**Product**
A small humanoid robot that walks on two legs and is run by a Raspberry Pi Pico.

**Who needs it and why**
Schools, clubs and hobbyists who teach programming. They need a robot that walks and gestures on a desk, that pupils can take apart, and whose broken pieces can be made again.

**What it must do**
- Walk on a flat, level table by shifting its weight from foot to foot.
- Raise each arm at least 140° from hanging, both forward and outward, and wave.
- Carry 10 g in each hand.
- Detect an obstacle up to 40 cm ahead.
- Obey a handheld remote control.
- Walk for 0.4 h per charge at 4 W.

**Limits**
- Height 155 mm, width 185 mm with arms hanging, depth 75 mm.
- Mass 260 g, ready to run.
- Indoor use, 10 to 35 °C, dry.
- A forward fall from standing must not land on the battery or the electronics.
- A lithium battery, if used, must be protected cell by cell against deep discharge.
- The battery comes out by hand, without tools, for charging.

**Must fit**
- Raspberry Pi Pico: 51 x 21 mm board with micro-USB at one end. The port must be reachable with the robot fully assembled.

**Volume**
50 robots a year.

**Our shop and suppliers**
We are a small maker of teaching robots, with several kinds of 3D printer, a laser cutter, a small mill and lathe, and an electronics bench. Outside suppliers do sheet metal, moulding, turned parts and circuit boards, and stock hobby components and fasteners.

**Design reasoning**

**What one step asks of the robot**

The worst steady load comes when all the weight is on one foot. I budget 230 g: torso with battery 110 g, head 8 g, shoulder forks 16 g, arms 44 g, legs 34 g and feet 20 g, rounded. Everything above one foot is then 220 g, or 2.2 N.

The ankles stand 21.5 mm each side of the middle. Upright on one foot the robot would tip inward, as the sole's flat reaches only 14.3 mm that way. The most the ankle has to hold is the whole weight at that edge: 2.26 N x 14.3 mm = 0.032 N m. The arms need far less: even with all 32 g of arm and payload at the fingertips, 0.31 N x 49 mm = 0.015 N m.

**How few joints can walk**

| Choice | Options | Decision |
|---|---|---|
| Leg | Hip turn and ankle roll; or a knee as well | No knee. Another cage and fork like the ankle's adds about 39 mm, giving 179 mm against 155. Six moving leg servos at 0.2 A and 5 V draw 6 W against 4 |
| Servo | 9 g micro; 40 g standard | Micro. Eight standard servos weigh 320 g, more than the whole robot may |
| Ankle and shoulder roll | Fork held on both sides; limb hung on the horn | Fork. The second cheek takes side load off the servo's plastic bush |
| Hip turn and shoulder pitch | Hung on the horn; fork | Horn. A fork would have to reach round the torso |
| Battery | Inside the torso; in front of the board | In front. Between hip servos and neck there are 29.7 mm of height, between the shoulder servos 27.2 mm of width, and the pack is 45 mm long |

This gives eight SG90 servos: hip turn, ankle roll, shoulder pitch and shoulder roll on each side. The robot tips onto one foot, swivels at the hips and changes over.

**Keeping the weight over one sole**

The sole's flat reaches 14.3 mm inward from the ankle, so the centre of mass must come that close. I estimate it 50 mm above the ankle. A 12° lean brings it to 21.5 cos 12° - 50 sin 12° = 10.6 mm, which is 3.7 mm inside the edge. The pack sits off centre and costs 16 g x 9.5 mm / 230 g = 0.7 mm of that on one side.

Each foot is 39.4 x 49 mm. The inner edges are 13.6 mm apart when the feet point forward, but a turned foot can reach the other one. The controller has to prevent that.

**What each axis has**

Each servo gives 0.15 N m at stall. I allow a third, 0.05 N m, for steady use.

| Axis | Needs | What carries it |
|---|---|---|
| Ankle roll | 0.032 N m with the weight at the sole's inner edge; 0.035 with 10 g in each hand; less once leaning further | Horn cheek on one side, 6.6 mm pin on the other. Pin pressure 2.4 N / (6.6 x 3.6 mm) = 0.10 MPa |
| Hip turn | About 0.023 N m if a foot twists on the table (friction 0.5, 2.3 N, 20 mm) | Servo bush and horn. On one leg with loaded hands they also take a tilting load, counted as if upright, of 2.2 N x 24.7 mm = 0.054 N m, as the raised leg shifts the weight away from the hip |
| Shoulder pitch | Under 0.016 N m | Servo bush and horn |
| Shoulder roll | Under 0.016 N m | Fork, as at the ankle |

At stall, the two screws of a hip or shoulder horn are 20 mm apart and see 0.15 / 0.020 = 7.5 N each. These horns are the servo's 32 mm double horns, snipped to 24.2 mm. Uncut, a horn with its housing would be wider than the 28.6 mm hip base.

**A torso built round four servos**

Hip servos stand on the waist plate with their shafts down. Pitch servos sit on the side plates with their shafts outward. Their cases are 12.2 mm wide, so the chest and back frames stand 12.8 mm apart. Tongues on the frames enter slots in the waist and side plates, and one M2 screw crosses each tongue. The joints locate themselves and every piece can be replaced.

**Pieces and processes**

Fifty sets a year do not justify moulds for 21 printed shapes. Filament printing in PLA is stiff, takes tapping screws in 1.6 mm holes and lets a school print spares. It asks for flat faces on the bed, features that grow upward and short bridges.

| Pieces | Material | Process and what it asks |
|---|---|---|
| Chest, back, waist, side plates, cable holder | PLA | Filament printing, flat; posts and lips upward |
| Hip and shoulder bases | PLA | Filament printing; a short bridge roofs the horn pocket |
| Cheeks, limb plates, hands, feet | PLA | Filament printing, flat face down, no support |
| Pivot pins | PLA | Filament printing, upright and solid, 0.1 mm layers for a smooth flank |
| Head, helmet, neck mount | PLA | Filament printing; the head needs support, removed through its open back |
| Battery tray | PLA | Filament printing, rim down |
| Carrier board | FR4 | Etched, drilled, soldered |
| Servos, horns, sensor, Pico, connectors, pack, M2 screws | As supplied | Bought |

**Power, and landing on the tray**

A two-cell 250 mAh pack holds 7.4 V x 0.25 Ah = 1.85 Wh, or 0.46 h at 4 W before converter losses. All eight servos stalled draw 8 x 0.6 = 4.8 A, so the converter is rated 5 A. Each servo has its own resettable fuse, still 0.75 A in the wiring notes. Before release this must become one which holds 0.25 A and trips at 0.5 A. It carries the 0.2 A of a moving servo, where a 0.2 A fuse would have nothing in hand on a warm day, and is meant to open when a servo stalls at 0.6 A. A 0.75 A fuse would let that stall current pass for good, and the servo could grow hot enough to burn a pupil's fingers. The small fuse's own resistance, up to about 3 ohms, can lower the stall current from 0.6 A to 5 V / (8.3 + 3 ohms) = 0.44 A, where it will probably trip but need not. Whether and how soon it trips, and how warm the servo grows, is to be tested before release. A protector watches both cells, and a latch keeps the supply off after a trip until the switch is cycled. Converter, fuses, protector, latch and infrared receiver are only in the wiring notes so far; the board must still be drawn with room for them.

The tray stands over the board and clamps it to the chest's four posts. Its legs and walls end 25.6 mm from the board's face. The strap over the pack stops at 24.4 mm, so the tray lands first. Finger and thumb lift the pack out at two notches once the strap is open. The Pico stands upright under the tray with its USB port at the board's top edge.

**Leads that bend and do not slide**

Each lead lies in a free loop at every joint it crosses. I estimate 40 mm of lead at the hip for a need of 24, 43 for 32 at shoulder pitch, and 36 for 30 at shoulder roll. Slots in the shoulder and waist pass a servo plug. Spare length is coiled in three bays of the back frame behind a screwed comb. All eight leads leave through the chest's lower window to a header on the board.

**Assembly and service**

1. Centre the hip and ankle servos. Set the shoulder servos so that a hanging arm has 20° left backward and 18° inward. Fit the hip servos to the waist plate, then add chest and back frames.
2. Add side plates with their pitch servos, then the head built round its sensor.
3. Fit hip bases, legs and feet, then shoulder bases and arms.
4. Lead in the cables, coil the slack and fit the cable holder.
5. Fit board and tray, plug in the servos, lay in the pack, close the strap and connect the pack.

**Check against the brief**

| Target | Verdict |
|---|---|
| Height 155 mm | Met: 140 mm |
| Width 185 mm | Met: 166 mm, arms 5° and 11° out |
| Depth 75 mm | Met: 68 mm, heel screws to tray |
| Mass 260 g | 230 g estimated; to be weighed |
| Walks on a flat table | To be tested; the balance sum leaves 3 to 4 mm |
| Arms raise 140° | Servo travel gives 160° forward and 162° outward; lead loops to be tested at both ends |
| 10 g per hand | Arms met: under 0.016 of 0.05 N m. Ankle met, wherever the arms are, as the robot tips before it asks for more: 2.45 N x 14.3 mm = 0.035 of 0.05 N m. Walking with loaded hands to be tested, as is how the fixed hands hold a load in the 3.2 mm between thumb and fingers |
| Obstacle at 40 cm | Sensor rated 4 to 50 cm; to be tested in the head |
| Remote control | Infrared receiver, not drawn yet: it needs a place in view of the remote; range to be tested |
| 0.4 h at 4 W | To be tested; 0.46 h before losses. Four leg servos moving at once take 4 W and the Pico 0.5 W more; if the run falls short, the pack must grow |
| Indoor, 10 to 35 °C | Met for the air, as PLA softens near 60 °C; warmth beside a stalled servo to be tested |
| Forward fall | Tray lands first; strength to be tested |
| Cell protection | Provided in the wiring notes, at 3 V a cell; check the protector's option code before ordering |
| Battery out by hand | Met: strap and two plugs open by hand, notches 21 mm wide at the rim |
| Pico fits, USB reachable | Met: 51 x 21 mm on a 67 x 55.8 mm board, port open from above |
| 50 a year | Suits printing; not costed |

Weak spots:
- The robot cannot stand upright on one foot. It has to lean over that foot before the other one lifts.
- The servos have plastic bushes, no seals and no brakes, and at the hip the bush alone takes the tilting load. No rating covers that 0.054 N m, so it must be tried; if the bush binds or wears, the hip needs a bearing of its own. Only gear friction holds a pose with the power off.
- The inner horn screw of each fork passes 0.2 mm from the servo's collar, so a small print error makes it rub. A 4 mm screw would end above the collar; its grip has to be proved first.

design.py (build123d, millimetres) builds the pieces and their assembly, and ends with product, the parts list, where each made piece names the folder of its shop programs. Its other words: bodies: what moves as one, the first standing still; joins: how the copies of a body hold; joints: a tree, each at 0 in the pose drawn; cables: drawn only; order: each copy with the way it comes from, and how far; show: about six seconds of the product at work; yearly: how many are made in a year; spec: the ratings, loads, sizes and flows of such a product; drives: what moves each axis; tools: tool points with their payload; balances: it walks, flies, swims or balances. Part 1 of 2:

FILE: design.py
"""Printed eight-servo walking robot with a Raspberry Pi Pico. It faces +y; its right hand is at +x."""

import math

from build123d import *


# ---- Skeleton
HIP_X = 21.5  # hip axes from the middle
LEG_Y = -3  # middle of the ankle fork behind the hip axis
ANKLE_Z = 23
WAIST_Z = 55  # top of the waist plate; heights on the frames count from here
SHOULDER_Z = 100.5
TORSO_HALF = 32  # inner faces of the side plates
SPREAD = {1: 5, -1: 11}  # right and left arm stand out from the body, degrees
SIDES = {1: "right", -1: "left"}
LEG_RANGE, PITCH_RANGE, ROLL_RANGE = [-90, 90], [-20, 160], [-18, 162]  # a servo's 180 degrees from the upright pose; keeping the feet off each other is left to the controller

# ---- Fits of printed pieces
PLAY = 0.2  # round a tongue in its slot
RUN = 0.3  # on the diameter of a running pin
GIVE = 0.3  # left free in a stack of printed pieces
LAYER = 0.2
LEAD_IN = 0.5
EDGE = 0.4  # broken edges

# ---- M2 pan-head tapping screw
SCREW_D, HEAD_D, HEAD_H = 2, 3.8, 1.66
PILOT, CLEAR, SINK_D = 1.6, 2.3, 4.3

# ---- SG90 micro servo; z = 0 is the underside of its ears
CASE_L, CASE_W, CASE_UP, CASE_DOWN, CASE_NOSE = 22.8, 12.2, 6.8, 15.9, 6.1
CASE_MID = CASE_NOSE - CASE_L / 2
EARS_L, EAR_T, EAR_PITCH, EAR_HOLE = 32.3, 2.5, 27.8, 2.2
EAR_HOLES = [(0, CASE_MID + end * EAR_PITCH / 2) for end in (1, -1)]
COLLAR_D, COLLAR_H, GEAR_COVER_D, GEAR_COVER_AT = 11.6, 4, 5.6, 6.6
SPLINE_D, SPLINE_TEETH, SPLINE_H, TOOTH_W, TOOTH_H = 4.8, 21, 3, 0.3, 0.24
SPLINE_TOP = CASE_UP + COLLAR_H + SPLINE_H
LEAD_Z, WIRE = 4 - CASE_DOWN, 1.1  # where the lead leaves the case; one of its three wires
WINDOW = (CASE_W + 0.5, CASE_L + 0.5)
HORN_SEAT = 13.5  # underside of the horn's arm
HUB_D, HUB_DOWN, HORN_T, HUB_SINK = 7.2, 2.2, 1.5, 0.5
HORN_REACH, HORN_ROOT, HORN_TIP = 16.6, 5.8, 4.2
HORN_FIRST, HORN_PITCH = 5, 2  # the single horn's row of six holes
HORN_ROW = [(HORN_FIRST + k * HORN_PITCH, 0) for k in range(6)]
HORN_SCREWS = [HORN_ROW[1], HORN_ROW[4]]
HORN_HOLES = [hole for hole in HORN_ROW if hole not in HORN_SCREWS]
HORN_HOLE = 1  # as supplied; those that take a screw are drilled out to EAR_HOLE before fitting
TWIN_REACH, TWIN_CUT = 16, 12.1  # arms of the SG90's double horn as supplied, and as snipped off for hips and shoulders
TWIN_SCREWS, TWIN_HOLES = [(-10, 0), (10, 0)], [(x, 0) for x in (-8, -6, 6, 8)]
POCKET, POCKET_WALL, POCKET_ROOF, POCKET_BOSS = 3.8, 1.6, 2, (5, 4.6)  # housing of a double horn
BASE_FACE = HORN_SEAT + HORN_T - POCKET  # of a hip or shoulder base, toward its servo
UNDER_HORN = 2.4  # wall of a cheek between the servo's collar and the horn

# ---- Fork of ankle and shoulder: two cheeks between four lugs
FORK_HALF, CHEEK_T = 19.5, 4
FORK_MID = HORN_SEAT - FORK_HALF  # along the servo's axis
CHEEK_W, CHEEK_NOSE, CHEEK_REACH = 20, 5, 19
COLLAR_ROOM, HORN_RIB = 10.2, (15.4, 5, 4.6)  # step inside the horn cheek; outer end, width and depth of the rib for the horn's screws
RIB_SLIT = 1.2  # opens the rib's inner pilot toward the servo's collar, where there is no room for a wall
CHEEK_LOBE, CHEEK_TONGUE = 2.4, (2, 17)
LUG_PITCH, LUG_RISE, LUG_W, LUG_H, LUG_T, LUG_CORNER, LUG_SINK = 14, 2.5, 8, 6.8, 3, 2.2, 1
CHEEK_SCREWS = [(CHEEK_REACH - LUG_RISE, side * LUG_PITCH / 2) for side in (1, -1)]
PIVOT_BOSS, PIVOT_CONE, PIVOT_BEVEL = (6.6, 2), 1.4, 0.7
PIN_D, PIN_L, PIN_SINK = 6.6, 5, 1.8

# ---- Cage round the servo of an arm or leg; the servo's long end points to -y
PLATE_HALF, PLATE_T, PLATE_END, PLATE_R = 9, 4.4, 11, 5
EAR_BOSS = (4, 1)
FRONT_Z, FRONT_T, FRONT_HALF, WALL_T = -21, 2.6, 10.6, 1.4
CAGE_DEPTH = EAR_T + PLATE_T - FRONT_Z
WALL_L = 20.6
WALL_ROOT = 2.6  # the walls' thickness up to the ledge under the servo plate
WALL_END = CASE_MID - WALL_L / 2
HOOK_W, HOOK_H, HOOK_BARB, HOOK_GRIP, HOOK_R = 5.6, 1.5, 0.6, 1.3, 3.8
BEARING_BOSS, SERVO_REST = (10, 4.6), (10, 2, -13)
ARM_WINDOW, LEG_WINDOW = (4.4, 15), (3.2, 5)  # in the walls: height, and start off the front face; they end at the ledge
WRIST, WRIST_LOBE, WRIST_TONGUE = 31.6, 2.2, (17, 6.6)
ARM_PANEL = (14.6, 4.4, -24.6, 1.2)  # sunk in the arm's front: width, height, place, depth
HIP_LUG_PITCH, HIP_LUG_DROP, HIP_LUG_W, HIP_LUG_H, HIP_LUG_T = 16.4, 2.9, 7, 6.6, 2.6
LEG_TONGUE = (12, 2)
LEAD_RIB = 3  # width of the rib that grips the ankle's lead on its servo

# ---- Hand
HAND_W, HAND_R, HEM_R, CUFF_T, CUFF_END_T, DECK_T = 28.6, 2.5, 1.6, 3, 2, 2
HAND_SCREW = (5.5, 4)  # outward of the arm's middle, below the wrist
CUFF_HEM = [(-HAND_W / 2, -7.2), (-6, -7.2), (1, -8.8), (7, -11.6), (HAND_W / 2, -16)]
THUMB, THUMB_W = [(-6, -2), (-5.5, -12.5), (-4.5, -14.5), (-1, -14.5), (-0.2, -12.5), (-0.2, -2)], 8
FINGER, FINGER_W, FINGER_PITCH = [(3, -2), (3, -12), (0.6, -15.2), (1.2, -17.4), (4.4, -17.8), (8, -13), (8, -2)], 3, 3.8
FINGER_R = 1
FINGER_WEB = ((3, 8), -12.6)  # joins the fingers inside the cuff

# ---- Foot, drawn for the right side
SOLE_T = ANKLE_Z - CHEEK_REACH
SOLE_IN, SOLE_OUT, HEEL, TOE = -14.7, 24.7, -22.5, 26.5
HEEL_CORNER, TOE_CORNER_IN, TOE_CORNER_OUT = 4, 7.5, 10
RIM_W, RIM_H, RIM_INSET, RIM_END = 2, 2.6, 1, 11.4
TOE_CAP = (13, 6, 2.6)  # width below and above, height
POCKET_DEPTH, BIG_POCKET, SMALL_POCKET, SMALL_POCKETS = 1.2, 23, 7.6, [(15.8, 4.6), (15.8, -6.2)]

# ---- Hip base and waist
SEAT_PAD = 1  # under the hip servos' ears
HIP_EARS_Z = WAIST_Z + SEAT_PAD + EAR_T
HIP_TOP_Z = HIP_EARS_Z - BASE_FACE
HIP_W, HIP_BACK, HIP_FRONT, HIP_T, HIP_R = 28.6, -19, 15.2, 4, 4
HIP_WINDOW_HALF, HIP_CABLE_WAY = 9.3, (12.4, -10)
LEG_L = HIP_TOP_Z - HIP_T - ANKLE_Z
LEG_SCREWS = [(side * HIP_LUG_PITCH / 2, HIP_LUG_DROP - LEG_L) for side in (1, -1)]
LEG_FACES = (LEG_Y + FORK_MID - EAR_T - PLATE_T, LEG_Y + FORK_MID - FRONT_Z)  # back and front
WAIST_W, WAIST_D, WAIST_T, WAIST_R, WAIST_NOTCH = 74.6, 27.2, 4.5, 3, 6.4
WAIST_CABLE_WAY = (32.4, 35.4)

# ---- Frames of the torso
FRAME_IN, FRAME_T = 6.4, 4
FRAME_OUT = FRAME_IN + FRAME_T
SCREW_SEAT = 12.4  # edge of the side plates and floor of the waist's notches
TONGUE_W, WAIST_TONGUE_X, WAIST_SCREW_DROP, SIDE_TONGUE_H = 7, 17.5, 2.2, 39.3
FLANK = [(36.5, 0), (36.5, 4.5), (34.4, 6), (34.4, 23.8), (TORSO_HALF, 23.8), (TORSO_HALF, 55)]
BAY_HALF, BAYS = 29.3, [(4.3, 14), (18.5, 27.5), (32.3, 46)]
TAB_IN, TAB_TOP, TAB_LIP, TAB_LIP_T, TAB_GUSSET = 17, 64, 15, (1.6, 2.6), 3  # the lip's thickness at its tip and root
BACK_TOP = [(BAY_HALF, 55), (BAY_HALF, TAB_TOP), (TAB_IN, TAB_TOP), (TAB_IN, 55.2), (15, 55.2), (15, 50.3), (8, 50.3), (8, 55.2)]
TAB_HOLE, BACK_HOLE = (22, 61.2), (32, 13.7)
HOLDER_H, HOLDER_HALF, HOLDER_BAR, HOLDER_T, HOLDER_END_T, HOLDER_SCREW_X = 30, 28.6, 4.4, 1.8, 0.8, 25.7
PRONG_W, UPPER_PRONGS, LOWER_PRONGS = 3.7, (18.6, 16.2), (14.8, 26.2)  # pitch and length
CHEST_TOP, NECKLINE_R = [(BAY_HALF, 55), (BAY_HALF, 60.5), (14, 60.5), (6.5, 55.3)], 4
CHEST_HALF, CHEST_WINDOWS, CHEST_NOTCH = 25.5, [(5, 19.3), (28.3, 47)], (31.5, 43)
VENT_D, MID_VENTS, TOP_VENTS = 3.6, (9.8, 23.6), ((16.85, 53.5), (5.7, 5.4))  # pitch and height; middle and pitches
CHEST_HOLES = [(29.4, 9.5)]
POST_D, POST_H, POST_PITCH, POST_MID = 6, 4, (56, 27.5), 37.6
KNUCKLE_X, KNUCKLE_W, KNUCKLE_D, KNUCKLE_OUT, KNUCKLE_H = 26.8, 4.4, 4.4, 6, 58.2

# ---- Side plate and shoulder base; heights count from the shoulder's axis
SIDE_T, SIDE_LOW, SIDE_HIGH, SIDE_R, SIDE_CABLE_WAY = 4, -21.5, 15, 3, (13, 10.7, 13.8)  # the slot's width, floor and roof
PITCH_EARS_X = TORSO_HALF - EAR_T
BASE_T, BASE_LOW, BASE_HIGH, BASE_R = 3, -14, 14.6, 3
BASE_X = PITCH_EARS_X + BASE_FACE + BASE_T
ROLL_X = BASE_X + CHEEK_REACH
GUARD_W, GUARD_L, GUARD_T, GUARD_SLOT, GUARD_SLOTS = 20, 11.4, 2.4, (10, 2.2), (3.2, 8)
BASE_WINDOW, BASE_WINDOW_W = (-11.4, -6.4), 22
BASE_CABLE_WAY = (15.8, 7.4)  # width and floor
PLUG_GATE = (9, 13.4)  # width and roof of that slot's middle, in line with the side plate's: a servo plug goes through both at once
CLEAT_L, CLEAT_T, CLEAT_ROOT = 8, 1.2, 2  # under the guard, for the arm's lead

# ---- Head; heights count from the lower edge of the neck
NECK_Z, HEAD_HALF, HEAD_BACK, NECK_FRONT, FACE_Y = 111.7, 7.3, -10.5, 4.5, 7.6
CHIN, BROW, CROWN, CROWN_Y = 4.8, 24.2, 28.3, 2.5
HEAD_WALL, BROW_PANEL = 1.8, (12, 4.6, 0.5)
EYE_D, EYE_PITCH, EYE_MID = 2.9, 7.8, 14.4
NECK_HOLE_H, ROOM_LOW = 2.5, 5.6
NECK_SCREWS = [(-3.4, -1.8), (3.4, -1.8)]  # up through the mount
HELMET_LOW, HELMET_HIGH, HELMET_IN, HELMET_OUT, HELMET_BACK, HELMET_FRONT = 5.8, 26.4, 7.9, 12.8, -12.8, 4
HELMET_R, HELMET_BEVEL, HELMET_BROW = 4, (2.6, 4), 4
CREST_H, CREST_BACK = 1.2, -9  # along the top of each cheek guard
NAPE_HALF, NAPE_BACK, NAPE_HIGH, NAPE_R, WEB_T = 6.5, -15, 25.6, 1.8, 1
EAR_D, EAR_OUT, EAR_AT = 6.6, 14.7, (-4.5, 14.1)
CLIP_T, CLIP_H, CLIP_BARB, CLIP_Y, CLIP_END, CLIP_ANGLE = 0.9, 7, 0.6, -2, 0.4, 60  # the helmet's two clips and their holding faces
HELMET_PAD = (0.8, 2.2)  # lets a squeezed cheek guard bear on the head; a ramp leads up to it
MOUNT_HALF, MOUNT_LOW, MOUNT_HIGH, MOUNT_STEP = 11.6, -7.6, -1.6, 1.5
MOUNT_SCREW = (8.9, 52.2)  # two holes of the chest frame

# ---- Distance sensor
SENSOR_BOARD, SENSOR_BLOCK, SENSOR_Y, LENS_D = (10.6, 17.4, 1.2), (8, 15, 3.8), 0.7, 2.6
PLUG_KEY = (1.6, 1.2)  # width and height of the rib on the back of its plug

# ---- Carrier board and what it holds, from the middle of the four posts that wait for it
BOARD_HALF, BOARD_LOW, BOARD_STEP, BOARD_HIGH, BOARD_T, BOARD_R, BOARD_HOLE = 31, -38.3, -17.2, 17.5, 1.6, 2, 2.2
BOARD_TAB = (36, -30.5)  # outer and upper edge of the tab for the switch
PICO, USB = (51, 21, 1), (5.6, 8, 2.8)
PICO_AT = (13, BOARD_HIGH - PICO[0] / 2)  # upright and off centre: the micro-USB plug goes in from above, clear of both arms and of the sensor's view
BOOT_AT, BOOT = (13.1, 3.6), (4.2, 3.2, 2.5)  # the Pico's button
PITCH, HEADER_PIN, HEADER_OUT, HEADER_KNEE, HEADER_TAIL, HEADER_HOLE, PLUG_L = 2.54, 0.64, 6, 1.5, 3, 1, 14  # 0.1 inch headers
CONTACT_GRIP = 0.04
SERVOS, HEADER_AT = 8, (-13.1, -27.6)  # face of the right-angle header; the plugs lie flat beside the board
JST_PH = (4, 2, 0.75, (9.9, 4.5, 6), 0.55, 8)  # ways, pitch, hole, shroud, the pins' offset from its middle, height with the plug
JST_XH = (3, 2.5, 0.95, (9.9, 5.75, 7), 0.53, 9.8)
JST_WALL, JST_FLOOR, JST_KEY = 0.6, 1.6, 4
SENSOR_PORT, BALANCE_PORT = ((28.4, -23.4), -90), ((-28.4, 2), 90)  # place and turn
SWITCH_AT, SWITCH_TURN, SWITCH_BODY, SWITCH_LEVER, SWITCH_TRAVEL = (30, -34.8), 180, (8.6, 4.4, 4.5), (2, 1.5, 4), 2
SWITCH_PINS, SWITCH_LEGS = (2, 0.8), (8.2, 1.5)  # pitch and hole
XT30, XT30_WALL, XT30_PINS = (10.2, 5.2, 8), 0.6, (5, 1.9)
XT30_MOUTH, XT30_PEGS = 13.1, (11, 1, 10)  # XT30PW, from its pins: the mouth; pitch, hole and place of its pegs
INLET_AT = (-8.5, BOARD_HIGH - XT30_MOUTH)  # the plug stands free above the board's edge, with a fingertip's room on both sides
TIE_ROOM, TIE_T, TIE_W = (3.8, 4.7), 0.6, 7
TIE_X, TIE_Y, TIES_Z = 11, 10.6, (70.5, 63.8)  # in front of the chest's lower window: arms' leads and legs' leads

# ---- Battery tray; heights count from the board's face
PACK, PACK_R, PACK_PLAY = (45, 17, 12), 2, 1  # two-cell model pack; play on each side
PACK_X = 9.5  # off centre, which leaves a bay for a finger between the pack and the balance plug
PACK_SWELL = 1.2  # a pack may grow by so much before its strap stands out of the tray
PAD, PAD_PITCH, PAD_SQUEEZE = (14, 8, 5), 27, 1.4
STRAP_W, STRAP_T = 10, 0.8
TRAY_AIR, TRAY_FLOOR, TRAY_WALL = 6, 1.2, 2
PAD_Z = TRAY_AIR + TRAY_FLOOR
PACK_Z = PAD_Z + PAD[2] - PAD_SQUEEZE
TRAY_TOP = PACK_Z + PACK[2] + 2 * STRAP_T + PACK_SWELL
TRAY_LEG_D, TRAY_SEAT, TRAY_GABLE = 6.6, 4.4, 4.5
TRAY_HALF, BAR_TOP = PACK[1] / 2 + PACK_PLAY + TRAY_WALL, PAD_Z + TRAY_GABLE  # outside of the walls; top of the bars that the strap goes round
STRAP_WAY, FINGER_GAP = 11, 21  # notches in the walls: their width at the bars and at the rim


def block(xs, ys, zs, mode=Mode.ADD):
    """A box between two x, two y and two z."""
    with Locations(tuple(sum(pair) / 2 for pair in (xs, ys, zs))):
        Box(*(abs(b - a) for a, b in (xs, ys, zs)), mode=mode)


def both(half):
    return (-half, half)


def pairs(points):
    """Each point and its mirror image across x = 0."""
    return [(side * x, y) for x, y in points for side in (1, -1)]


def outline(points, mode=Mode.ADD):
    """A polygon through points in either order."""
    turn = sum(a[0] * b[1] - a[1] * b[0] for a, b in zip(points, points[1:] + points[:1]))
    Polygon(*(points if turn > 0 else points[::-1]), align=None, mode=mode)


def symmetric(half):
    outline(half + [(-x, y) for x, y in half[::-1]])


def band(half, low, high, radius=0, mode=Mode.ADD):
    """A rectangle that is centred across and runs from low to high."""
    with Locations((0, (low + high) / 2)):
        if radius:
            RectangleRounded(2 * half, abs(high - low), radius, mode=mode)
        else:
            Rectangle(2 * half, abs(high - low), mode=mode)


def tongue(at, width, length, turn):
    """A tongue with lead-ins, pointing to +x turned by turn."""
    half = width / 2
    with Locations(Location(at, turn)):
        outline([(0, -half), (length - LEAD_IN, -half), (length, LEAD_IN - half), (length, half - LEAD_IN), (length - LEAD_IN, half), (0, half)])


def holes(points, d, plane=Plane.XY, depth=100):
    """Holes square to a plane, to that depth on either side of it."""
    with Locations(*[plane * Pos(*point) for point in points]):
        Cylinder(d / 2, 2 * depth, mode=Mode.SUBTRACT)


def bosses(points, size, z):
    with Locations(*[(x, y, z + size[1] / 2) for x, y in points]):
        Cylinder(size[0] / 2, size[1])


def mouth(d, z, way):
    """Lead-in of a bore on the z axis that opens at z toward way."""
    with Locations(Location((0, 0, z - way * LEAD_IN / 2), (0 if way > 0 else 180, 0, 0))):
        Cone(d / 2, d / 2 + LEAD_IN, LEAD_IN, mode=Mode.SUBTRACT)


def flare(face, size, at=(0, 0), edge=LEAD_IN):
    """Lead-in of a rectangular opening in face, whose normal points into the piece."""
    with BuildSketch(face) as opening:
        with Locations(at):
            Rectangle(*(side + 2 * edge for side in size))
    extrude(opening.sketch, amount=edge, taper=45, mode=Mode.SUBTRACT)


def below(z):
    """The plane at z, with its normal downward and its y axis kept."""
    return Plane((0, 0, z), x_dir=(-1, 0, 0), z_dir=(0, 0, -1))


def facing_plane(y, z):
    """An upright plane through (0, y, z) with its normal forward: seen from the front x runs to the right and y up."""
    return Plane((0, y, z), x_dir=(-1, 0, 0), z_dir=(0, 1, 0))


def countersinks(points, d, face, edge=LEAD_IN):
    """Broken mouths of holes in face, whose normal points into the piece."""
    with Locations(*[face * Pos(*point, edge / 2) for point in points]):
        Cone(d / 2 + edge, d / 2, edge, mode=Mode.SUBTRACT)


def rim(part, end):
    """Outer edges of the top (-1) or bottom (0) face."""
    return part.faces().sort_by(Axis.Z)[end].outer_wire().edges()


def lugs(face, pitch, width, height, thickness, rise):
    """Two six-sided lugs that stand on the x axis of face and grow along its normal, with sunk screw holes."""
    half = width / 2
    with BuildPart(mode=Mode.PRIVATE) as pair:
        with BuildSketch(face):
            with Locations(*pairs([(pitch / 2, 0)])):
                symmetric([(half, 0), (half, height - LUG_CORNER), (half - LUG_CORNER, height)])
        extrude(amount=thickness)
        chamfer(pair.edges().group_by(Axis(face.origin, face.y_dir))[-1].group_by(Axis(face.origin, face.z_dir))[0], LEAD_IN)
    add(pair.part)
    screws = pairs([(pitch / 2, rise)])
    holes(screws, CLEAR, face.offset(thickness / 2), thickness / 2)
    holes(screws, SINK_D, face.offset(thickness), LUG_SINK)


def fork_seat(z, slot_depth):
    """Lugs and slots for the two cheeks of a fork whose axis runs along y, on a face at z."""
    for end in (1, -1):
        lugs(Plane((0, end * FORK_HALF, z), x_dir=(-end, 0, 0), z_dir=(0, end, 0)), LUG_PITCH, LUG_W, LUG_H, LUG_T, LUG_RISE)
        block(both(CHEEK_TONGUE[1] / 2 + PLAY), (end * (FORK_HALF - CHEEK_T - PLAY), end * FORK_HALF), (z - slot_depth, z), Mode.SUBTRACT)


def servo_window(face):
    """Window for a servo whose ears bear on z = 0 of face, with a lead-in."""
    with Locations(face * Pos(0, CASE_MID)):
        Box(*WINDOW, 2 * CASE_UP, mode=Mode.SUBTRACT)
    flare(face, WINDOW, (0, CASE_MID), EDGE / 2)


def horn_sketch(arms, reach, cut=None, grown=0):
    """Outline of a horn with its hub, its arms snipped off at cut, grown all round."""
    tip, root, end = reach - HORN_TIP / 2, HORN_ROOT / 2 + grown, HORN_TIP / 2 + grown
    with BuildSketch() as sketch:
        Circle(HUB_D / 2 + grown)
        with PolarLocations(0, arms):
            outline([(0, -root), (tip, -end), (tip, end), (0, root)])
        with PolarLocations(tip, arms):
            Circle(end)
        if cut:
            Rectangle(2 * (cut + grown), 2 * reach, mode=Mode.INTERSECT)
    return sketch.sketch


def horn_housing(face):
    """A roofed pocket that keys a double horn and hides its screws' heads; it opens on face, toward the servo."""
    extrude(face * horn_sketch(2, TWIN_REACH, TWIN_CUT, GIVE + POCKET_WALL), amount=POCKET + POCKET_ROOF)
    with Locations(*[face * Pos(*point, POCKET + POCKET_BOSS[1] / 2) for point in TWIN_SCREWS]):
        Cylinder(POCKET_BOSS[0] / 2, POCKET_BOSS[1])
    pocket = horn_sketch(2, TWIN_REACH, TWIN_CUT, GIVE)
    extrude(face * pocket, amount=POCKET, mode=Mode.SUBTRACT)
    for points, d in (([(0, 0)], SINK_D), (TWIN_SCREWS, PILOT)):
        for layers, width in ((1, 2 * HUB_D), (2, d + PLAY)):  # two steps, so that the roof bridges past each hole
            with BuildSketch(face, mode=Mode.PRIVATE) as step:
                with Locations(*points):
                    Rectangle(d + PLAY, width)
                add(pocket, mode=Mode.INTERSECT)
            extrude(step.sketch, amount=POCKET + layers * LAYER, mode=Mode.SUBTRACT)
        holes(points, d, face)


# ---- Printed pieces of the joints


def cheek_sketch():
    with BuildSketch() as sketch:
        centre = CHEEK_W / 2 - CHEEK_NOSE
        with Locations((centre, 0)):
            Circle(CHEEK_W / 2)
            Rectangle(CHEEK_REACH - centre, CHEEK_W, align=(Align.MIN, Align.CENTER))
        with Locations(*[(CHEEK_REACH - CHEEK_LOBE - PLAY, side * (CHEEK_W / 2 - EDGE)) for side in (1, -1)]):
            Circle(CHEEK_LOBE)
        tongue((CHEEK_REACH, 0), CHEEK_TONGUE[1], CHEEK_TONGUE[0], 0)
    return sketch.sketch


def make_horn_cheek():
    """The horn lies on z = 0, its hub goes through, and the pilots lie under its own holes. The inside is stepped back for the servo's collar."""
    end, width, depth = HORN_RIB
    with BuildPart() as cheek:
        extrude(cheek_sketch(), amount=-CHEEK_T)
        chamfer(rim(cheek, -1), EDGE)
        block((-CHEEK_NOSE, COLLAR_ROOM), both(CHEEK_W / 2), (-CHEEK_T, -UNDER_HORN), Mode.SUBTRACT)
        with BuildSketch(Plane.XY.offset(-depth)):
            Rectangle(end, width, align=(Align.MIN, Align.CENTER))
            Circle(COLLAR_D / 2 + GIVE, mode=Mode.SUBTRACT)
            Rectangle(2 * HORN_SCREWS[0][0], RIB_SLIT, mode=Mode.SUBTRACT)
        extrude(amount=depth - UNDER_HORN)
        holes([(0, 0)], HUB_D + PLAY)
        mouth(HUB_D + PLAY, -UNDER_HORN, -1)
        holes(HORN_SCREWS + CHEEK_SCREWS, PILOT)
    return cheek.part


def make_pivot_cheek():
    with BuildPart() as cheek:
        extrude(cheek_sketch(), amount=CHEEK_T)
        chamfer(rim(cheek, -1), PIVOT_BEVEL)
        bosses([(0, 0)], PIVOT_BOSS, CHEEK_T)
        chamfer(rim(cheek, -1), PIVOT_CONE)
        holes([(0, 0)] + CHEEK_SCREWS, PILOT)
        countersinks([(0, 0)], PILOT, below(CHEEK_T + PIVOT_BOSS[1]), EDGE)
    return cheek.part


def make_pivot_pin():
    """Screwed to the pivot cheek; the limb's front plate turns on it."""
    with BuildPart() as pin:
        bosses([(0, 0)], (PIN_D, PIN_L), 0)
        chamfer(rim(pin, -1), EDGE)
        holes([(0, 0)], CLEAR)
        holes([(0, 0)], SINK_D, Plane.XY.offset(PIN_L), PIN_SINK)
    return pin.part


def limb_sketch(half, low):
    """The end of a limb plate that lies in the fork."""
    with BuildSketch() as sketch:
        band(half, low, PLATE_END)
        fillet(sketch.vertices().group_by(Axis.Y)[-1], PLATE_R)
    return sketch.sketch


def forearm():
    band(PLATE_HALF, -WRIST, WALL_END)
    with Locations(*pairs([(PLATE_HALF + EDGE, WRIST_LOBE - WRIST + PLAY)])):
        Circle(WRIST_LOBE)
    tongue((0, -WRIST), *WRIST_TONGUE, -90)


WRIST_SCREWS = pairs([(HAND_SCREW[0], -WRIST - HAND_SCREW[1])])  # both, so that one plate serves either arm


def make_arm_servo_plate():
    with BuildPart() as plate:
        with BuildSketch():
            add(limb_sketch(PLATE_HALF, WALL_END))
            forearm()
        extrude(amount=PLATE_T)
        servo_window(Plane.XY)
        bosses(EAR_HOLES, EAR_BOSS, PLATE_T)
        chamfer(plate.edges().group_by(Axis.Z)[-1], LEAD_IN)
        holes(EAR_HOLES + WRIST_SCREWS, PILOT)
    return plate.part


def make_leg_servo_plate():
    with BuildPart() as plate:
        with BuildSketch():
            add(limb_sketch(PLATE_HALF, -LEG_L))
            band(FRONT_HALF, -LEG_L, WALL_END - PLAY)
            tongue((0, -LEG_L), *LEG_TONGUE, -90)
        extrude(amount=PLATE_T)
        servo_window(Plane.XY)
        holes(EAR_HOLES + LEG_SCREWS, PILOT)
    return plate.part


def cage(window):
    """On a front plate: the pivot's bearing, a rest for the servo, and two walls whose hooks snap over the servo plate; the grips spread them again."""
    bosses([(0, 0)], BEARING_BOSS, 0)
    holes([(0, 0)], PIN_D + RUN)
    mouth(PIN_D + RUN, 0, -1)
    length, width, at = SERVO_REST
    block(both(length / 2), (at - width / 2, at + width / 2), (0, -FRONT_Z - CASE_DOWN - GIVE))
    root, inner, barb, grip = FRONT_HALF - WALL_ROOT, FRONT_HALF - WALL_T, PLATE_HALF - HOOK_BARB, FRONT_HALF + HOOK_GRIP
    top, catch, tip = CAGE_DEPTH - GIVE, CAGE_DEPTH + PLAY / 2, CAGE_DEPTH + HOOK_H
    height, start, stop = *window, top - PLATE_T
    for side in (1, -1):
        for face, high in ((root, stop), (inner, top)):
            block((side * face, side * FRONT_HALF), (WALL_END, WALL_END + WALL_L), (0, high))
        for end in (1, -1):
            block((side * root, side * FRONT_HALF), [CASE_MID + end * (HOOK_W / 2 + y) for y in (0, height)], (start, stop), Mode.SUBTRACT)
        with BuildSketch(Plane.XZ.offset(-CASE_MID), mode=Mode.PRIVATE) as hook:
            corners = [(inner, stop), (inner, catch), (barb, catch), (barb, catch + PLAY), (inner + PLAY, tip), (grip - EDGE, tip), (grip, tip - EDGE), (grip, stop + 2 * HOOK_GRIP), (FRONT_HALF, stop)]
            outline([(side * x, z) for x, z in corners])
        round_grip = Cylinder(HOOK_R, 2 * tip, mode=Mode.PRIVATE).moved(Pos(side * (grip - HOOK_R), CASE_MID))
        add(extrude(hook.sketch, amount=HOOK_W / 2, both=True, mode=Mode.PRIVATE) & round_grip)


def make_arm_front_plate():
    with BuildPart() as plate:
        with BuildSketch():
            add(limb_sketch(FRONT_HALF, WALL_END))
            forearm()
        extrude(amount=FRONT_T)
        chamfer(rim(plate, 0), EDGE)
        with BuildSketch(Plane.XY.offset(EDGE)):
            tongue((0, -WRIST), *WRIST_TONGUE, -90)
        extrude(amount=PLATE_T - EDGE)
        width, height, at, depth = ARM_PANEL
        block(both(width / 2), (at - height / 2, at + height / 2), (0, depth), Mode.SUBTRACT)
        cage(ARM_WINDOW)
        holes(WRIST_SCREWS, PILOT)
    return plate.part


def make_leg_front_plate():
    with BuildPart() as plate:
        extrude(limb_sketch(FRONT_HALF, -LEG_L), amount=FRONT_T)
        block(both(FRONT_HALF), (-LEG_L, WALL_END), (0, PLATE_T))
        cage(LEG_WINDOW)
        root, rib, high = FRONT_HALF - WALL_ROOT, CASE_W / 2 + WIRE, CAGE_DEPTH - GIVE - PLATE_T
        with BuildSketch(Plane.XZ.offset(-CASE_MID)):
            for side in (1, -1):
                outline([(side * root, 0), (side * root, high), (side * rib, high - LEAD_RIB), (side * rib, 0)])
        extrude(amount=LEAD_RIB / 2, both=True)
        holes(LEG_SCREWS, PILOT)
    return plate.part


def make_hand():
    """A cuff over the arm's two tongues, longest on the outside (+x), with a thumb and three fingers inside it."""
    half, inner, drop = HAND_W / 2, CAGE_DEPTH / 2, CUFF_HEM[-1][1]
    with BuildPart() as hand:
        with BuildSketch(Plane.XZ) as side_view:
            with BuildLine():
                Spline(*CUFF_HEM)
                Polyline(CUFF_HEM[-1], (half, 0), (-half, 0), CUFF_HEM[0])
            make_face()
            fillet([v for v in side_view.vertices() if v.Y < 0], HEM_R)
        extrude(amount=inner + CUFF_T, both=True)
        chamfer([e for e in hand.edges() if abs(e.center().Y) > inner and e.center().Z < 0], 2 * EDGE)
        with BuildSketch():
            RectangleRounded(HAND_W, 2 * (inner + CUFF_T), HAND_R)
        extrude(amount=drop, mode=Mode.INTERSECT)
        chamfer(rim(hand, -1), 2 * EDGE)
        block(both(half - CUFF_END_T), both(inner), (drop, -DECK_T), Mode.SUBTRACT)
        for end in (1, -1):
            block(both(WRIST_TONGUE[0] / 2 + PLAY), (end * (inner - PLATE_T - PLAY), end * inner), (-DECK_T, 0), Mode.SUBTRACT)
            holes([(HAND_SCREW[0], -HAND_SCREW[1])], SINK_D, Plane.XZ.offset(end * (inner + CUFF_T)), LUG_SINK)
        holes([(HAND_SCREW[0], -HAND_SCREW[1])], CLEAR, Plane.XZ)
        with BuildSketch(Plane.XZ) as thumb:
            outline(THUMB)
            fillet([v for v in thumb.vertices() if v.Y < -DECK_T], FINGER_R)
        extrude(amount=THUMB_W / 2, both=True)
        with BuildSketch(*[Plane.XZ.offset(k * FINGER_PITCH) for k in (-1, 0, 1)]) as finger:
            outline(FINGER)
            fillet([v for v in finger.vertices() if v.Y < FINGER_WEB[1]], FINGER_R)
        extrude(amount=FINGER_W / 2, both=True)
        block(FINGER_WEB[0], both(FINGER_PITCH), (FINGER_WEB[1], -DECK_T))
    return hand.part


def make_right_foot():
    with BuildPart() as foot:
        with BuildSketch() as sole:
            outline([(SOLE_IN + HEEL_CORNER, HEEL), (SOLE_OUT - HEEL_CORNER, HEEL), (SOLE_OUT, HEEL + HEEL_CORNER), (SOLE_OUT, TOE - TOE_CORNER_OUT),
                     (SOLE_OUT - TOE_CORNER_OUT, TOE), (SOLE_IN + TOE_CORNER_IN, TOE), (SOLE_IN, TOE - TOE_CORNER_IN), (SOLE_IN, HEEL + HEEL_CORNER)])
        extrude(amount=SOLE_T)
        chamfer(rim(foot, 0) + rim(foot, -1).sort_by(Axis.Y)[1:], EDGE)
        with BuildSketch(Plane.XY.offset(SOLE_T)):  # rim round the outer edge and the toe
            add(offset(sole.sketch, -RIM_INSET, kind=Kind.INTERSECTION, mode=Mode.PRIVATE))
            add(offset(sole.sketch, -RIM_INSET - RIM_W, kind=Kind.INTERSECTION, mode=Mode.PRIVATE), mode=Mode.SUBTRACT)
            outline([(RIM_END, HEEL + HEEL_CORNER + RIM_INSET), (SOLE_OUT, HEEL + HEEL_CORNER + RIM_INSET), (SOLE_OUT, TOE), (RIM_END, TOE)], Mode.INTERSECT)
        extrude(amount=RIM_H)
        chamfer([e for e in rim(foot, -1) if e.center().Y > HEEL / 2], EDGE)
        below, above, height = TOE_CAP
        with BuildSketch(Plane.XY.offset(SOLE_T)):
            band(below / 2, FORK_HALF + LUG_T + EDGE, TOE - EDGE)
        with BuildSketch(Plane.XY.offset(SOLE_T + height)):
            band(above / 2, FORK_HALF + LUG_T + EDGE, TOE - RIM_INSET)
        loft()
        holes([(0, 0)], BIG_POCKET, Plane.XY.offset(SOLE_T), POCKET_DEPTH)
        holes(SMALL_POCKETS, SMALL_POCKET, Plane.XY.offset(SOLE_T), POCKET_DEPTH)
        fork_seat(SOLE_T, CHEEK_TONGUE[0] + PLAY)
        holes(pairs([(LUG_PITCH / 2, SOLE_T + LUG_RISE)]), SINK_D, Plane.XZ.offset(-TOE), TOE - FORK_HALF - LUG_T)  # the screws' way past the toe cap
    return foot.part


def make_left_foot():
    with BuildPart() as foot:
        add(make_right_foot())
        mirror(about=Plane.YZ, mode=Mode.REPLACE)
    return foot.part


def make_hip_base():
    """Hangs on the hip's horn, which lies in the cross bar; the leg's plates go between the lugs."""
    back, front = LEG_FACES
    with BuildPart() as base:
        with BuildSketch():
            band(HIP_W / 2, HIP_BACK, HIP_FRONT, HIP_R)
        extrude(amount=-HIP_T)
        chamfer(rim(base, -1) + rim(base, 0), EDGE)
        with BuildSketch():
            band(HIP_WINDOW_HALF, back, front)
            band(*HIP_CABLE_WAY, 0)
        extrude(amount=-HIP_T, mode=Mode.SUBTRACT)
        half, end = HIP_CABLE_WAY
        for face in (below(0), Plane.XY.offset(-HIP_T)):
            flare(face, (2 * half, -end), (0, end / 2))
        horn_housing(Plane((0, 0, 0), x_dir=(1, 0, 0), z_dir=(0, 0, -1)))
        for y, end in ((back, -1), (front, 1)):
            lugs(Plane((0, y, -HIP_T), x_dir=(end, 0, 0), z_dir=(0, end, 0)), HIP_LUG_PITCH, HIP_LUG_W, HIP_LUG_H, HIP_LUG_T, HIP_LUG_DROP)
    return base.part


def make_shoulder_base():
    """z = 0 is the face toward the arm, x points up. The guard roofs the arm's lead, which is pushed sideways into one of its two cleats."""
    under = BASE_HIGH - GUARD_T
    with BuildPart() as base:
        with BuildSketch():
            with Locations(((BASE_LOW + BASE_HIGH) / 2, 0)):
                RectangleRounded(BASE_HIGH - BASE_LOW, 2 * (FORK_HALF + LUG_T), BASE_R)
        extrude(amount=-BASE_T)
        chamfer(rim(base, 0), EDGE)
        fork_seat(0, BASE_T)
        with BuildSketch(Plane.YZ.offset(under)) as guard:
            band(GUARD_W / 2, 0, GUARD_L)
            chamfer(guard.vertices().group_by(Axis.Y)[-1], LUG_CORNER)
            with Locations(*[(0, at) for at in GUARD_SLOTS]):
                Rectangle(*GUARD_SLOT, mode=Mode.SUBTRACT)
        extrude(amount=GUARD_T)
        (width, low), (gate, roof) = BASE_CABLE_WAY, PLUG_GATE
        block((low, under), both(width / 2), (-BASE_T, 0), Mode.SUBTRACT)
        flare(Plane.XY.offset(-BASE_T), (under - low, width), ((under + low) / 2, 0))
        block((under, roof), both(gate / 2), (-BASE_T, GUARD_SLOTS[0]), Mode.SUBTRACT)
        for side in (1, -1):
            block((under - WIRE - CLEAT_T, under), (side * width / 2, side * GUARD_W / 2), (0, CLEAT_L))
            with BuildSketch(Plane.YZ.offset(under - WIRE)):
                outline([(side * y, z) for y, z in [(width / 2, CLEAT_ROOT), (gate / 2, CLEAT_ROOT + (width - gate) / 2), (gate / 2, CLEAT_L), (width / 2, CLEAT_L)]])
            extrude(amount=-CLEAT_T)
        block(BASE_WINDOW, both(BASE_WINDOW_W / 2), (-BASE_T, 0), Mode.SUBTRACT)
        horn_housing(Plane((0, 0, -BASE_T), x_dir=(0, 1, 0), z_dir=(0, 0, 1)))
    return base.part


# ---- Printed pieces of the torso


def make_waist_plate():
    """An ankle's plug goes up through the slot at its end while that hip is turned a quarter turn, heel outward."""
    slots, slot = pairs([(sum(WAIST_CABLE_WAY) / 2, 0)]), (WAIST_CABLE_WAY[1] - WAIST_CABLE_WAY[0], 2 * FRAME_IN)
    with BuildPart() as waist:
        with BuildSketch():
            RectangleRounded(WAIST_W, WAIST_D, WAIST_R)
        extrude(amount=-WAIST_T)
        chamfer(rim(waist, 0) + rim(waist, -1), EDGE)
        block(both(WAIST_CABLE_WAY[0]), both(CASE_W / 2), (0, SEAT_PAD))
        for side in (1, -1):
            servo_window(Plane((side * HIP_X, 0, SEAT_PAD), x_dir=(0, side, 0), z_dir=(0, 0, -1)))
        with BuildSketch():
            with Locations(*slots):
                Rectangle(*slot)
            with Locations(*pairs([(WAIST_TONGUE_X, 0)])):
                Rectangle(TONGUE_W + 2 * PLAY, 2 * FRAME_OUT)
            with Locations(*pairs([(WAIST_TONGUE_X, end * WAIST_D / 2) for end in (1, -1)])):
                Rectangle(WAIST_NOTCH, WAIST_D - 2 * SCREW_SEAT)
        extrude(amount=WAIST_T, both=True, mode=Mode.SUBTRACT)
        for at in slots:
            flare(Plane.XY.offset(-WAIST_T), slot, at)
        holes(pairs([(HIP_X + y, 0) for _, y in EAR_HOLES]), PILOT)
        holes(pairs([(WAIST_TONGUE_X, -WAIST_SCREW_DROP)]), CLEAR, Plane.XZ)
    return waist.part


SIDE_SCREW = WAIST_Z + SIDE_TONGUE_H - SHOULDER_Z


def make_side_plate():
    width, low, high = SIDE_CABLE_WAY
    with BuildPart() as plate:
        with BuildSketch():
            band(SCREW_SEAT, SIDE_LOW, SIDE_HIGH, SIDE_R)
        extrude(amount=SIDE_T)
        chamfer(rim(plate, 0) + rim(plate, -1), EDGE)
        for face in (Plane.XY, below(SIDE_T)):
            flare(face, (width, high - low), (0, (low + high) / 2), EDGE)
        bosses(EAR_HOLES, (EAR_BOSS[0], EAR_BOSS[1] + EDGE), SIDE_T - EDGE)
        chamfer(plate.edges().group_by(Axis.Z)[-1], LEAD_IN)
        servo_window(Plane.XY)
        with BuildSketch():
            with Locations((0, SIDE_SCREW)):
                Rectangle(2 * FRAME_OUT, TONGUE_W + 2 * PLAY)
            band(width / 2, low, high)
        extrude(amount=SIDE_T, mode=Mode.SUBTRACT)
        holes(EAR_HOLES, PILOT)
        holes([(SIDE_SCREW, SIDE_T / 2)], CLEAR, Plane.YZ)
    return plate.part


FRAME_SCREWS = pairs([(WAIST_TONGUE_X, -WAIST_SCREW_DROP), (TORSO_HALF + SIDE_T / 2, SIDE_TONGUE_H)])
POSTS = pairs([(POST_PITCH[0] / 2, end * POST_PITCH[1] / 2) for end in (1, -1)])


def frame_sketch(top):
    """Outline of chest and back, with tongues for the waist and the side plates."""
    with BuildSketch() as sketch:
        symmetric(FLANK + top)
        for side in (1, -1):
            tongue((side * WAIST_TONGUE_X, 0), TONGUE_W, WAIST_T - PLAY, -90)
            tongue((side * TORSO_HALF, SIDE_TONGUE_H), TONGUE_W, SIDE_T, 90 - side * 90)
    return sketch.sketch


def make_back_frame():
    """z = 0 is the outside. Spare lead is coiled in the three bays; the lips keep the arms' leads down."""
    with BuildPart() as frame:
        with BuildSketch():
            add(frame_sketch(BACK_TOP))
            for bay in BAYS:
                band(BAY_HALF, *bay, mode=Mode.SUBTRACT)
        extrude(amount=FRAME_T)
        tip, root = (TAB_TOP - thickness for thickness in TAB_LIP_T)
        with BuildSketch(Plane.YZ.offset(TAB_IN), Plane.YZ.offset(-BAY_HALF)):
            outline([(TAB_TOP, 0), (TAB_TOP, TAB_LIP), (tip, TAB_LIP), (root, FRAME_T + TAB_GUSSET), (root - TAB_GUSSET, FRAME_T), (root - TAB_GUSSET, 0)])
        extrude(amount=BAY_HALF - TAB_IN)
        holes(FRAME_SCREWS + pairs([TAB_HOLE, BACK_HOLE, (HOLDER_SCREW_X, HOLDER_H)]), PILOT)
        countersinks(pairs([TAB_HOLE]), PILOT, Plane.XY)
    return frame.part


def make_cable_holder():
    with BuildPart() as holder:
        with BuildSketch() as comb:
            band(HOLDER_HALF, *both(HOLDER_BAR / 2), PRONG_W / 3)
            for (pitch, length), way in ((UPPER_PRONGS, 1), (LOWER_PRONGS, -1)):
                with GridLocations(pitch, 0, 3, 1):
                    band(PRONG_W / 2, 0, way * length, PRONG_W / 3)
            for way, radius in ((1, 2 * PRONG_W / 3), (-1, PRONG_W / 4)):
                fillet([v for v in comb.vertices() if abs(v.Y - way * HOLDER_BAR / 2) < 0.01 and abs(v.X) < HOLDER_SCREW_X], radius)
        extrude(amount=HOLDER_T)
        chamfer(rim(holder, -1), EDGE)
        for side in (1, -1):  # thin ends, so that the M2 x 4 screws bite 3.2 mm
            block((side * (HOLDER_SCREW_X - SINK_D / 2), side * HOLDER_HALF), both(HOLDER_BAR / 2), (HOLDER_END_T, HOLDER_T), Mode.SUBTRACT)
        holes(pairs([(HOLDER_SCREW_X, 0)]), CLEAR)
    return holder.part


def make_chest_frame():
    """z = 0 is the inside. Four posts carry the board and the battery tray; the two knuckles above them stay empty."""
    with BuildPart() as frame:
        with BuildSketch() as shape:
            add(frame_sketch(CHEST_TOP))
            fillet([v for v in shape.vertices() if abs(v.X) < CHEST_HALF and v.Y > POST_MID], NECKLINE_R)
            for window in CHEST_WINDOWS:
                band(CHEST_HALF, *window, mode=Mode.SUBTRACT)
            band(BAY_HALF, *CHEST_NOTCH, mode=Mode.SUBTRACT)
            with Locations((0, MID_VENTS[1])), GridLocations(MID_VENTS[0], 0, 5, 1):
                Circle(VENT_D / 2, mode=Mode.SUBTRACT)
            with Locations(*pairs([TOP_VENTS[0]])), GridLocations(*TOP_VENTS[1], 2, 2):
                Circle(VENT_D / 2, mode=Mode.SUBTRACT)
        extrude(amount=FRAME_T)
        posts = [(x, POST_MID + y) for x, y in POSTS]
        bosses(posts, (POST_D, FRAME_T + POST_H), 0)
        chamfer(frame.edges().group_by(Axis.Z)[-1], EDGE)
        with BuildSketch(*[Plane.YZ.offset(side * KNUCKLE_X) for side in (1, -1)]):
            with Locations((KNUCKLE_H, FRAME_T + KNUCKLE_OUT)):
                Circle(KNUCKLE_D / 2)
                Rectangle(KNUCKLE_D, KNUCKLE_OUT, align=(Align.CENTER, Align.MAX))
                Circle(PILOT / 2, mode=Mode.SUBTRACT)
        extrude(amount=KNUCKLE_W / 2, both=True)
        holes(FRAME_SCREWS + posts + pairs(CHEST_HOLES), PILOT)
        holes(pairs([MOUNT_SCREW]), CLEAR)
    return frame.part


# ---- Printed pieces of the head

ROOM_HALF = HEAD_HALF - HEAD_WALL
SOCKET_Y = SENSOR_Y + PITCH / 2
PLUG_WAY = [SOCKET_Y + y for y in both(PITCH / 2 + EDGE)]
KEY_WAY = (both(PLUG_KEY[0] / 2 + GIVE), (PLUG_WAY[0] - PLUG_KEY[1], SOCKET_Y))
EYES = [(0, EYE_MID + end * EYE_PITCH / 2) for end in (1, -1)]


def make_neck_mount():
    """Screwed to the chest; the head stands on it, and the sensor's plug goes through it: only with its rib in the groove."""
    with BuildPart() as mount:
        block(both(HEAD_HALF), (GIVE - FRAME_IN, NECK_FRONT), (MOUNT_LOW, 0))
        block(both(MOUNT_HALF), (MOUNT_STEP, FRAME_IN), (MOUNT_LOW, MOUNT_HIGH))
        block(both(2 * PITCH + EDGE), PLUG_WAY, (MOUNT_LOW, 0), Mode.SUBTRACT)
        flare(Plane.XY.offset(MOUNT_LOW), (4 * PITCH + 2 * EDGE, PITCH + 2 * EDGE), (0, SOCKET_Y), GIVE)
        block(*KEY_WAY, (MOUNT_LOW, 0), Mode.SUBTRACT)
        holes(NECK_SCREWS, CLEAR)
        holes(pairs([(MOUNT_SCREW[0], WAIST_Z + MOUNT_SCREW[1] - NECK_Z)]), PILOT, Plane.XZ)
    return mount.part


def make_head():
    """Face, crown and neck in one; the sensor goes in from behind."""
    with BuildPart() as head:
        with BuildSketch(Plane.YZ):
            outline([(HEAD_BACK, 0), (NECK_FRONT, 0), (NECK_FRONT, CHIN - (FACE_Y - NECK_FRONT) / 10), (FACE_Y, CHIN), (FACE_Y, BROW), (CROWN_Y, CROWN), (HEAD_BACK, CROWN)])
        extrude(amount=HEAD_HALF, both=True)
        brow = Plane((0, (FACE_Y + CROWN_Y) / 2, (BROW + CROWN) / 2), x_dir=(1, 0, 0), z_dir=(0, CROWN - BROW, FACE_Y - CROWN_Y))
        chamfer([e for e in head.edges() if abs(e.center().X) > ROOM_HALF and e.center().Y > CROWN_Y and e.center().Z > CHIN], 2 * EDGE)
        chamfer(head.edges().filter_by(Axis.Z).group_by(Axis.Y)[0], LEAD_IN)
        with BuildSketch(brow):
            Rectangle(*BROW_PANEL[:2])
        extrude(amount=-BROW_PANEL[2], mode=Mode.SUBTRACT)
        block(both(ROOM_HALF), (HEAD_BACK, FACE_Y - HEAD_WALL), (ROOM_LOW, BROW - EDGE), Mode.SUBTRACT)
        block(both(ROOM_HALF), (PLUG_WAY[0], FACE_Y - HEAD_WALL), (0, ROOM_LOW), Mode.SUBTRACT)
        block(*KEY_WAY, (0, ROOM_LOW), Mode.SUBTRACT)
        flare(facing_plane(HEAD_BACK, 0), (2 * ROOM_HALF, BROW - EDGE - ROOM_LOW), (0, (BROW - EDGE + ROOM_LOW) / 2), EDGE)
        block(both(HEAD_HALF), (CLIP_Y - PLAY / 2, CLIP_END + PLAY), [EYE_MID + z for z in both(CLIP_H / 2 + PLAY)], Mode.SUBTRACT)  # catches
        holes(EYES, EYE_D, Plane.XZ.offset(-FACE_Y), HEAD_WALL)
        countersinks(EYES, EYE_D, Plane.XZ.offset(-FACE_Y), EDGE)
        holes([(0, NECK_HOLE_H)], PILOT, Plane.XZ)
        holes(NECK_SCREWS, PILOT, depth=ROOM_LOW)
    return head.part

def make_helmet():
    """Nape and two cheek guards with crests and ears. Its clips snap into the head and keep the sensor in its place; their steep faces let go only at a firm pull."""
    with BuildPart() as helmet:
        with BuildSketch(Plane.XY.offset(HELMET_LOW)) as plan:
            outline([(HELMET_IN, HELMET_BACK), (HELMET_OUT, HELMET_BACK), (HELMET_OUT, HELMET_FRONT - HELMET_BEVEL[1]), (HELMET_OUT - HELMET_BEVEL[0], HELMET_FRONT), (HELMET_IN, HELMET_FRONT)])
            fillet(plan.vertices().group_by(Axis.X)[-1], HELMET_R)
        extrude(amount=HELMET_HIGH - CREST_H - HELMET_LOW)
        fillet([e for e in rim(helmet, -1) if e.center().X > HELMET_OUT - HELMET_BEVEL[0] + EDGE or e.center().Y < HELMET_BACK + EDGE], NAPE_R)
        block((HELMET_IN, HELMET_OUT - HELMET_BEVEL[0]), (CREST_BACK, HELMET_FRONT), (BROW, HELMET_HIGH))
        fillet(rim(helmet, -1).sort_by(Axis.Y)[0], CREST_H - EDGE)
        with BuildSketch(Plane.YZ):
            outline([(HELMET_FRONT, HELMET_HIGH - HELMET_BROW), (HELMET_FRONT, HELMET_HIGH), (HELMET_FRONT - HELMET_BROW, HELMET_HIGH)])
        extrude(amount=HELMET_OUT, mode=Mode.SUBTRACT)
        with BuildSketch(Plane.YZ.offset(HELMET_IN)):
            with Locations(EAR_AT):
                Circle(EAR_D / 2)
        extrude(amount=EAR_OUT - HELMET_IN)
        chamfer(helmet.faces().sort_by(Axis.X)[-1].edges(), LEAD_IN)
        block((0, HELMET_IN + WEB_T), (HEAD_BACK - WEB_T, HEAD_BACK), (HELMET_LOW, BROW))
        with BuildSketch(Plane.XY.offset(HELMET_LOW)):
            outline([(HELMET_IN, HELMET_PAD[0] - EDGE), *((HEAD_HALF + PLAY, y) for y in HELMET_PAD), (HELMET_IN, HELMET_FRONT)])
        extrude(amount=EYE_MID - HELMET_LOW)
        outer, low, crest = ROOM_HALF - PLAY / 2, EYE_MID - CLIP_H / 2, CLIP_Y + CLIP_BARB / math.tan(math.radians(CLIP_ANGLE))
        block((outer - CLIP_T, outer), (HEAD_BACK, CLIP_END), (HELMET_LOW, low + CLIP_H))
        with BuildSketch(Plane.XY.offset(low)):
            outline([(outer, CLIP_Y), (outer + CLIP_BARB, crest), (outer + CLIP_BARB, crest + EDGE), (outer, CLIP_END)])
        extrude(amount=CLIP_H)
        mirror(about=Plane.YZ)
        with BuildPart() as nape:
            block(both(NAPE_HALF), (NAPE_BACK, HEAD_BACK), (HELMET_LOW, NAPE_HIGH))
            fillet([e for e in nape.edges() if e.center().Z > HELMET_LOW + EDGE and e.center().Y < HEAD_BACK - EDGE], NAPE_R)
    return helmet.part


# ---- Carrier board and battery tray


def row(at, count, pitch=PITCH):
    """Pin places of a header that stands along y, pin 1 at the top."""
    return [(at[0], at[1] + ((count - 1) / 2 - k) * pitch) for k in range(count)]


def across(at, count, pitch):
    return [(x, y) for y, x in row(at[::-1], count, -pitch)]


def turned(points, at, turn):
    return [tuple((Location(at, turn) * Pos(*point)).position)[:2] for point in points]


SERVO_PORTS = row((HEADER_AT[0] + HEADER_KNEE + 2 * PITCH, HEADER_AT[1]), SERVOS)  # their middle pins


def make_carrier_board():
    with BuildPart() as board:
        with BuildSketch() as shape:
            step = HEADER_AT[0]
            outline([(step, BOARD_LOW), (BOARD_TAB[0], BOARD_LOW), BOARD_TAB, (BOARD_HALF, BOARD_TAB[1]), (BOARD_HALF, BOARD_HIGH),
                     (-BOARD_HALF, BOARD_HIGH), (-BOARD_HALF, BOARD_STEP), (step, BOARD_STEP)])
            fillet([v for v in shape.vertices() if abs(v.X) < BOARD_HALF - BOARD_R], BOARD_R / 2)
            fillet([v for v in shape.vertices() if abs(v.X) > BOARD_HALF - BOARD_R], BOARD_R)
        extrude(amount=BOARD_T)
        holes(POSTS, BOARD_HOLE)
        holes([pin for port in SERVO_PORTS for pin in across(port, 3, PITCH)], HEADER_HOLE)
        for port, (ways, pitch, hole, *_) in ((SENSOR_PORT, JST_PH), (BALANCE_PORT, JST_XH)):
            holes(turned(across((0, 0), ways, pitch), *port), hole)
        for count, (pitch, hole) in ((3, SWITCH_PINS), (2, SWITCH_LEGS)):
            holes(turned(across((0, 0), count, pitch), SWITCH_AT, SWITCH_TURN), hole)
        holes(across(INLET_AT, 2, XT30_PINS[0]), XT30_PINS[1])
        holes(across((INLET_AT[0], INLET_AT[1] + XT30_PEGS[2]), 2, XT30_PEGS[0]), XT30_PEGS[1])
    return board.part


def make_battery_tray():
    """An open cradle on four legs, over the board's live parts. The legs stand on the chest's posts and take a forward fall past pack and board.
    The pack is laid in from the front, onto two pads, with its leads toward the bay at -x. A strap holds it; finger and thumb lift it out at the notches.
    With the strap drawn out, a pen reaches the Pico's button through the gap in the floor."""
    half_l, half_w = PACK[0] / 2 + PACK_PLAY, TRAY_HALF - TRAY_WALL
    floor, stop, mouth_face = half_w - TRAY_GABLE, PACK_X - half_l - TRAY_WALL, below(TRAY_TOP)
    with BuildPart() as tray:
        with BuildSketch(Plane.XY.offset(TRAY_AIR)):
            with Locations((PACK_X, 0)):
                RectangleRounded(2 * (half_l + TRAY_WALL), 2 * TRAY_HALF, TRAY_WALL)
            with GridLocations(0, half_w + TRAY_HALF, 1, 2):
                Rectangle(POST_PITCH[0], TRAY_WALL)
            for x, y in POSTS:
                with Locations((x, 0)):
                    band(TRAY_LEG_D / 2, math.copysign(half_w, y), y)
            with Locations(*POSTS):
                Circle(TRAY_LEG_D / 2)
        extrude(amount=TRAY_TOP - TRAY_AIR)
        chamfer(rim(tray, -1), EDGE)
        bosses(POSTS, (TRAY_LEG_D, TRAY_AIR), 0)
        with BuildSketch(Plane.YZ.offset(PACK_X)):
            symmetric([(floor, PAD_Z), (half_w, BAR_TOP), (half_w, TRAY_TOP)])
        extrude(amount=half_l, both=True, mode=Mode.SUBTRACT)
        flare(mouth_face, (2 * half_l, 2 * half_w), (-PACK_X, 0))
        block((stop, PACK_X - PACK[0] / 2), both(floor), (TRAY_AIR, TRAY_TOP), Mode.SUBTRACT)  # for the leads, between two stops
        block(((TRAY_LEG_D - POST_PITCH[0]) / 2, stop), both(TRAY_HALF), (BAR_TOP, TRAY_TOP), Mode.SUBTRACT)  # the bay's open sides
        block([PACK_X + x for x in both(STRAP_WAY / 2)], both(TRAY_HALF), (TRAY_AIR, PAD_Z), Mode.SUBTRACT)
        with BuildSketch(Plane.XZ):
            with Locations((PACK_X, 0)):
                symmetric([(STRAP_WAY / 2, BAR_TOP), (FINGER_GAP / 2, TRAY_TOP)])
        extrude(amount=TRAY_HALF, both=True, mode=Mode.SUBTRACT)
        holes(POSTS, CLEAR)
        holes(POSTS, SINK_D, Plane.XY.offset(TRAY_TOP), TRAY_TOP - TRAY_SEAT)
        for layers, width in ((1, SINK_D), (2, CLEAR + PLAY)):  # two steps, so that each screw's seat bridges past its hole
            with BuildSketch(*[Plane((*post, TRAY_SEAT)) for post in POSTS]):
                Circle(SINK_D / 2)
                Rectangle(CLEAR + PLAY, width, mode=Mode.INTERSECT)
            extrude(amount=-layers * LAYER, mode=Mode.SUBTRACT)
    return tray.part


# ---- Bought pieces


def make_screw(length):
    """Pan head with a cross recess; the shank points to -z."""
    r, head = SCREW_D / 2, HEAD_D / 2
    with BuildPart() as screw:
        with BuildSketch(Plane.XZ):
            with BuildLine():
                Polyline((head, HEAD_H / 2), (head, 0), (r, 0), (r, 0.8 * SCREW_D - length), (r / 5, -length), (0, -length), (0, HEAD_H), (head * 0.55, HEAD_H))
                RadiusArc((head * 0.55, HEAD_H), (head, HEAD_H / 2), head / 2)
            make_face()
        revolve(axis=Axis.Z)
        with Locations((0, 0, HEAD_H)), PolarLocations(0, 2, angular_range=180):
            Box(SCREW_D, SCREW_D / 4, HEAD_H, mode=Mode.SUBTRACT)
    return screw.part


def make_servo_case():
    with BuildPart() as case:
        with BuildSketch(Plane.XY.offset(-CASE_DOWN)):
            band(CASE_W / 2, CASE_NOSE - CASE_L, CASE_NOSE, LEAD_IN)
        extrude(amount=CASE_DOWN + CASE_UP)
        for z in (-CASE_DOWN / 8, -2 * CASE_DOWN / 3):  # seams between lid, middle and floor
            with BuildSketch(Plane.XY.offset(z)):
                with Locations((0, CASE_MID)):
                    Rectangle(*WINDOW)
                    Rectangle(CASE_W - EDGE, CASE_L - EDGE, mode=Mode.SUBTRACT)
            extrude(amount=PLAY, mode=Mode.SUBTRACT)
        with BuildSketch():
            with Locations((0, CASE_MID)):
                RectangleRounded(CASE_W, EARS_L, 2 * LEAD_IN)
        extrude(amount=EAR_T)
        holes(EAR_HOLES, EAR_HOLE)
        bosses([(0, 0)], (COLLAR_D, COLLAR_H), CASE_UP)
        bosses([(0, -GEAR_COVER_AT)], (GEAR_COVER_D, COLLAR_H), CASE_UP)
        holes([(0, 0)], SPLINE_D + PLAY, Plane.XY.offset(CASE_UP + COLLAR_H), COLLAR_H / 2)
        with Locations((0, CASE_NOSE, LEAD_Z)):
            Box(3 * WIRE + 0.6, 3, WIRE + 0.6, mode=Mode.SUBTRACT)  # where the lead comes out
    return case.part
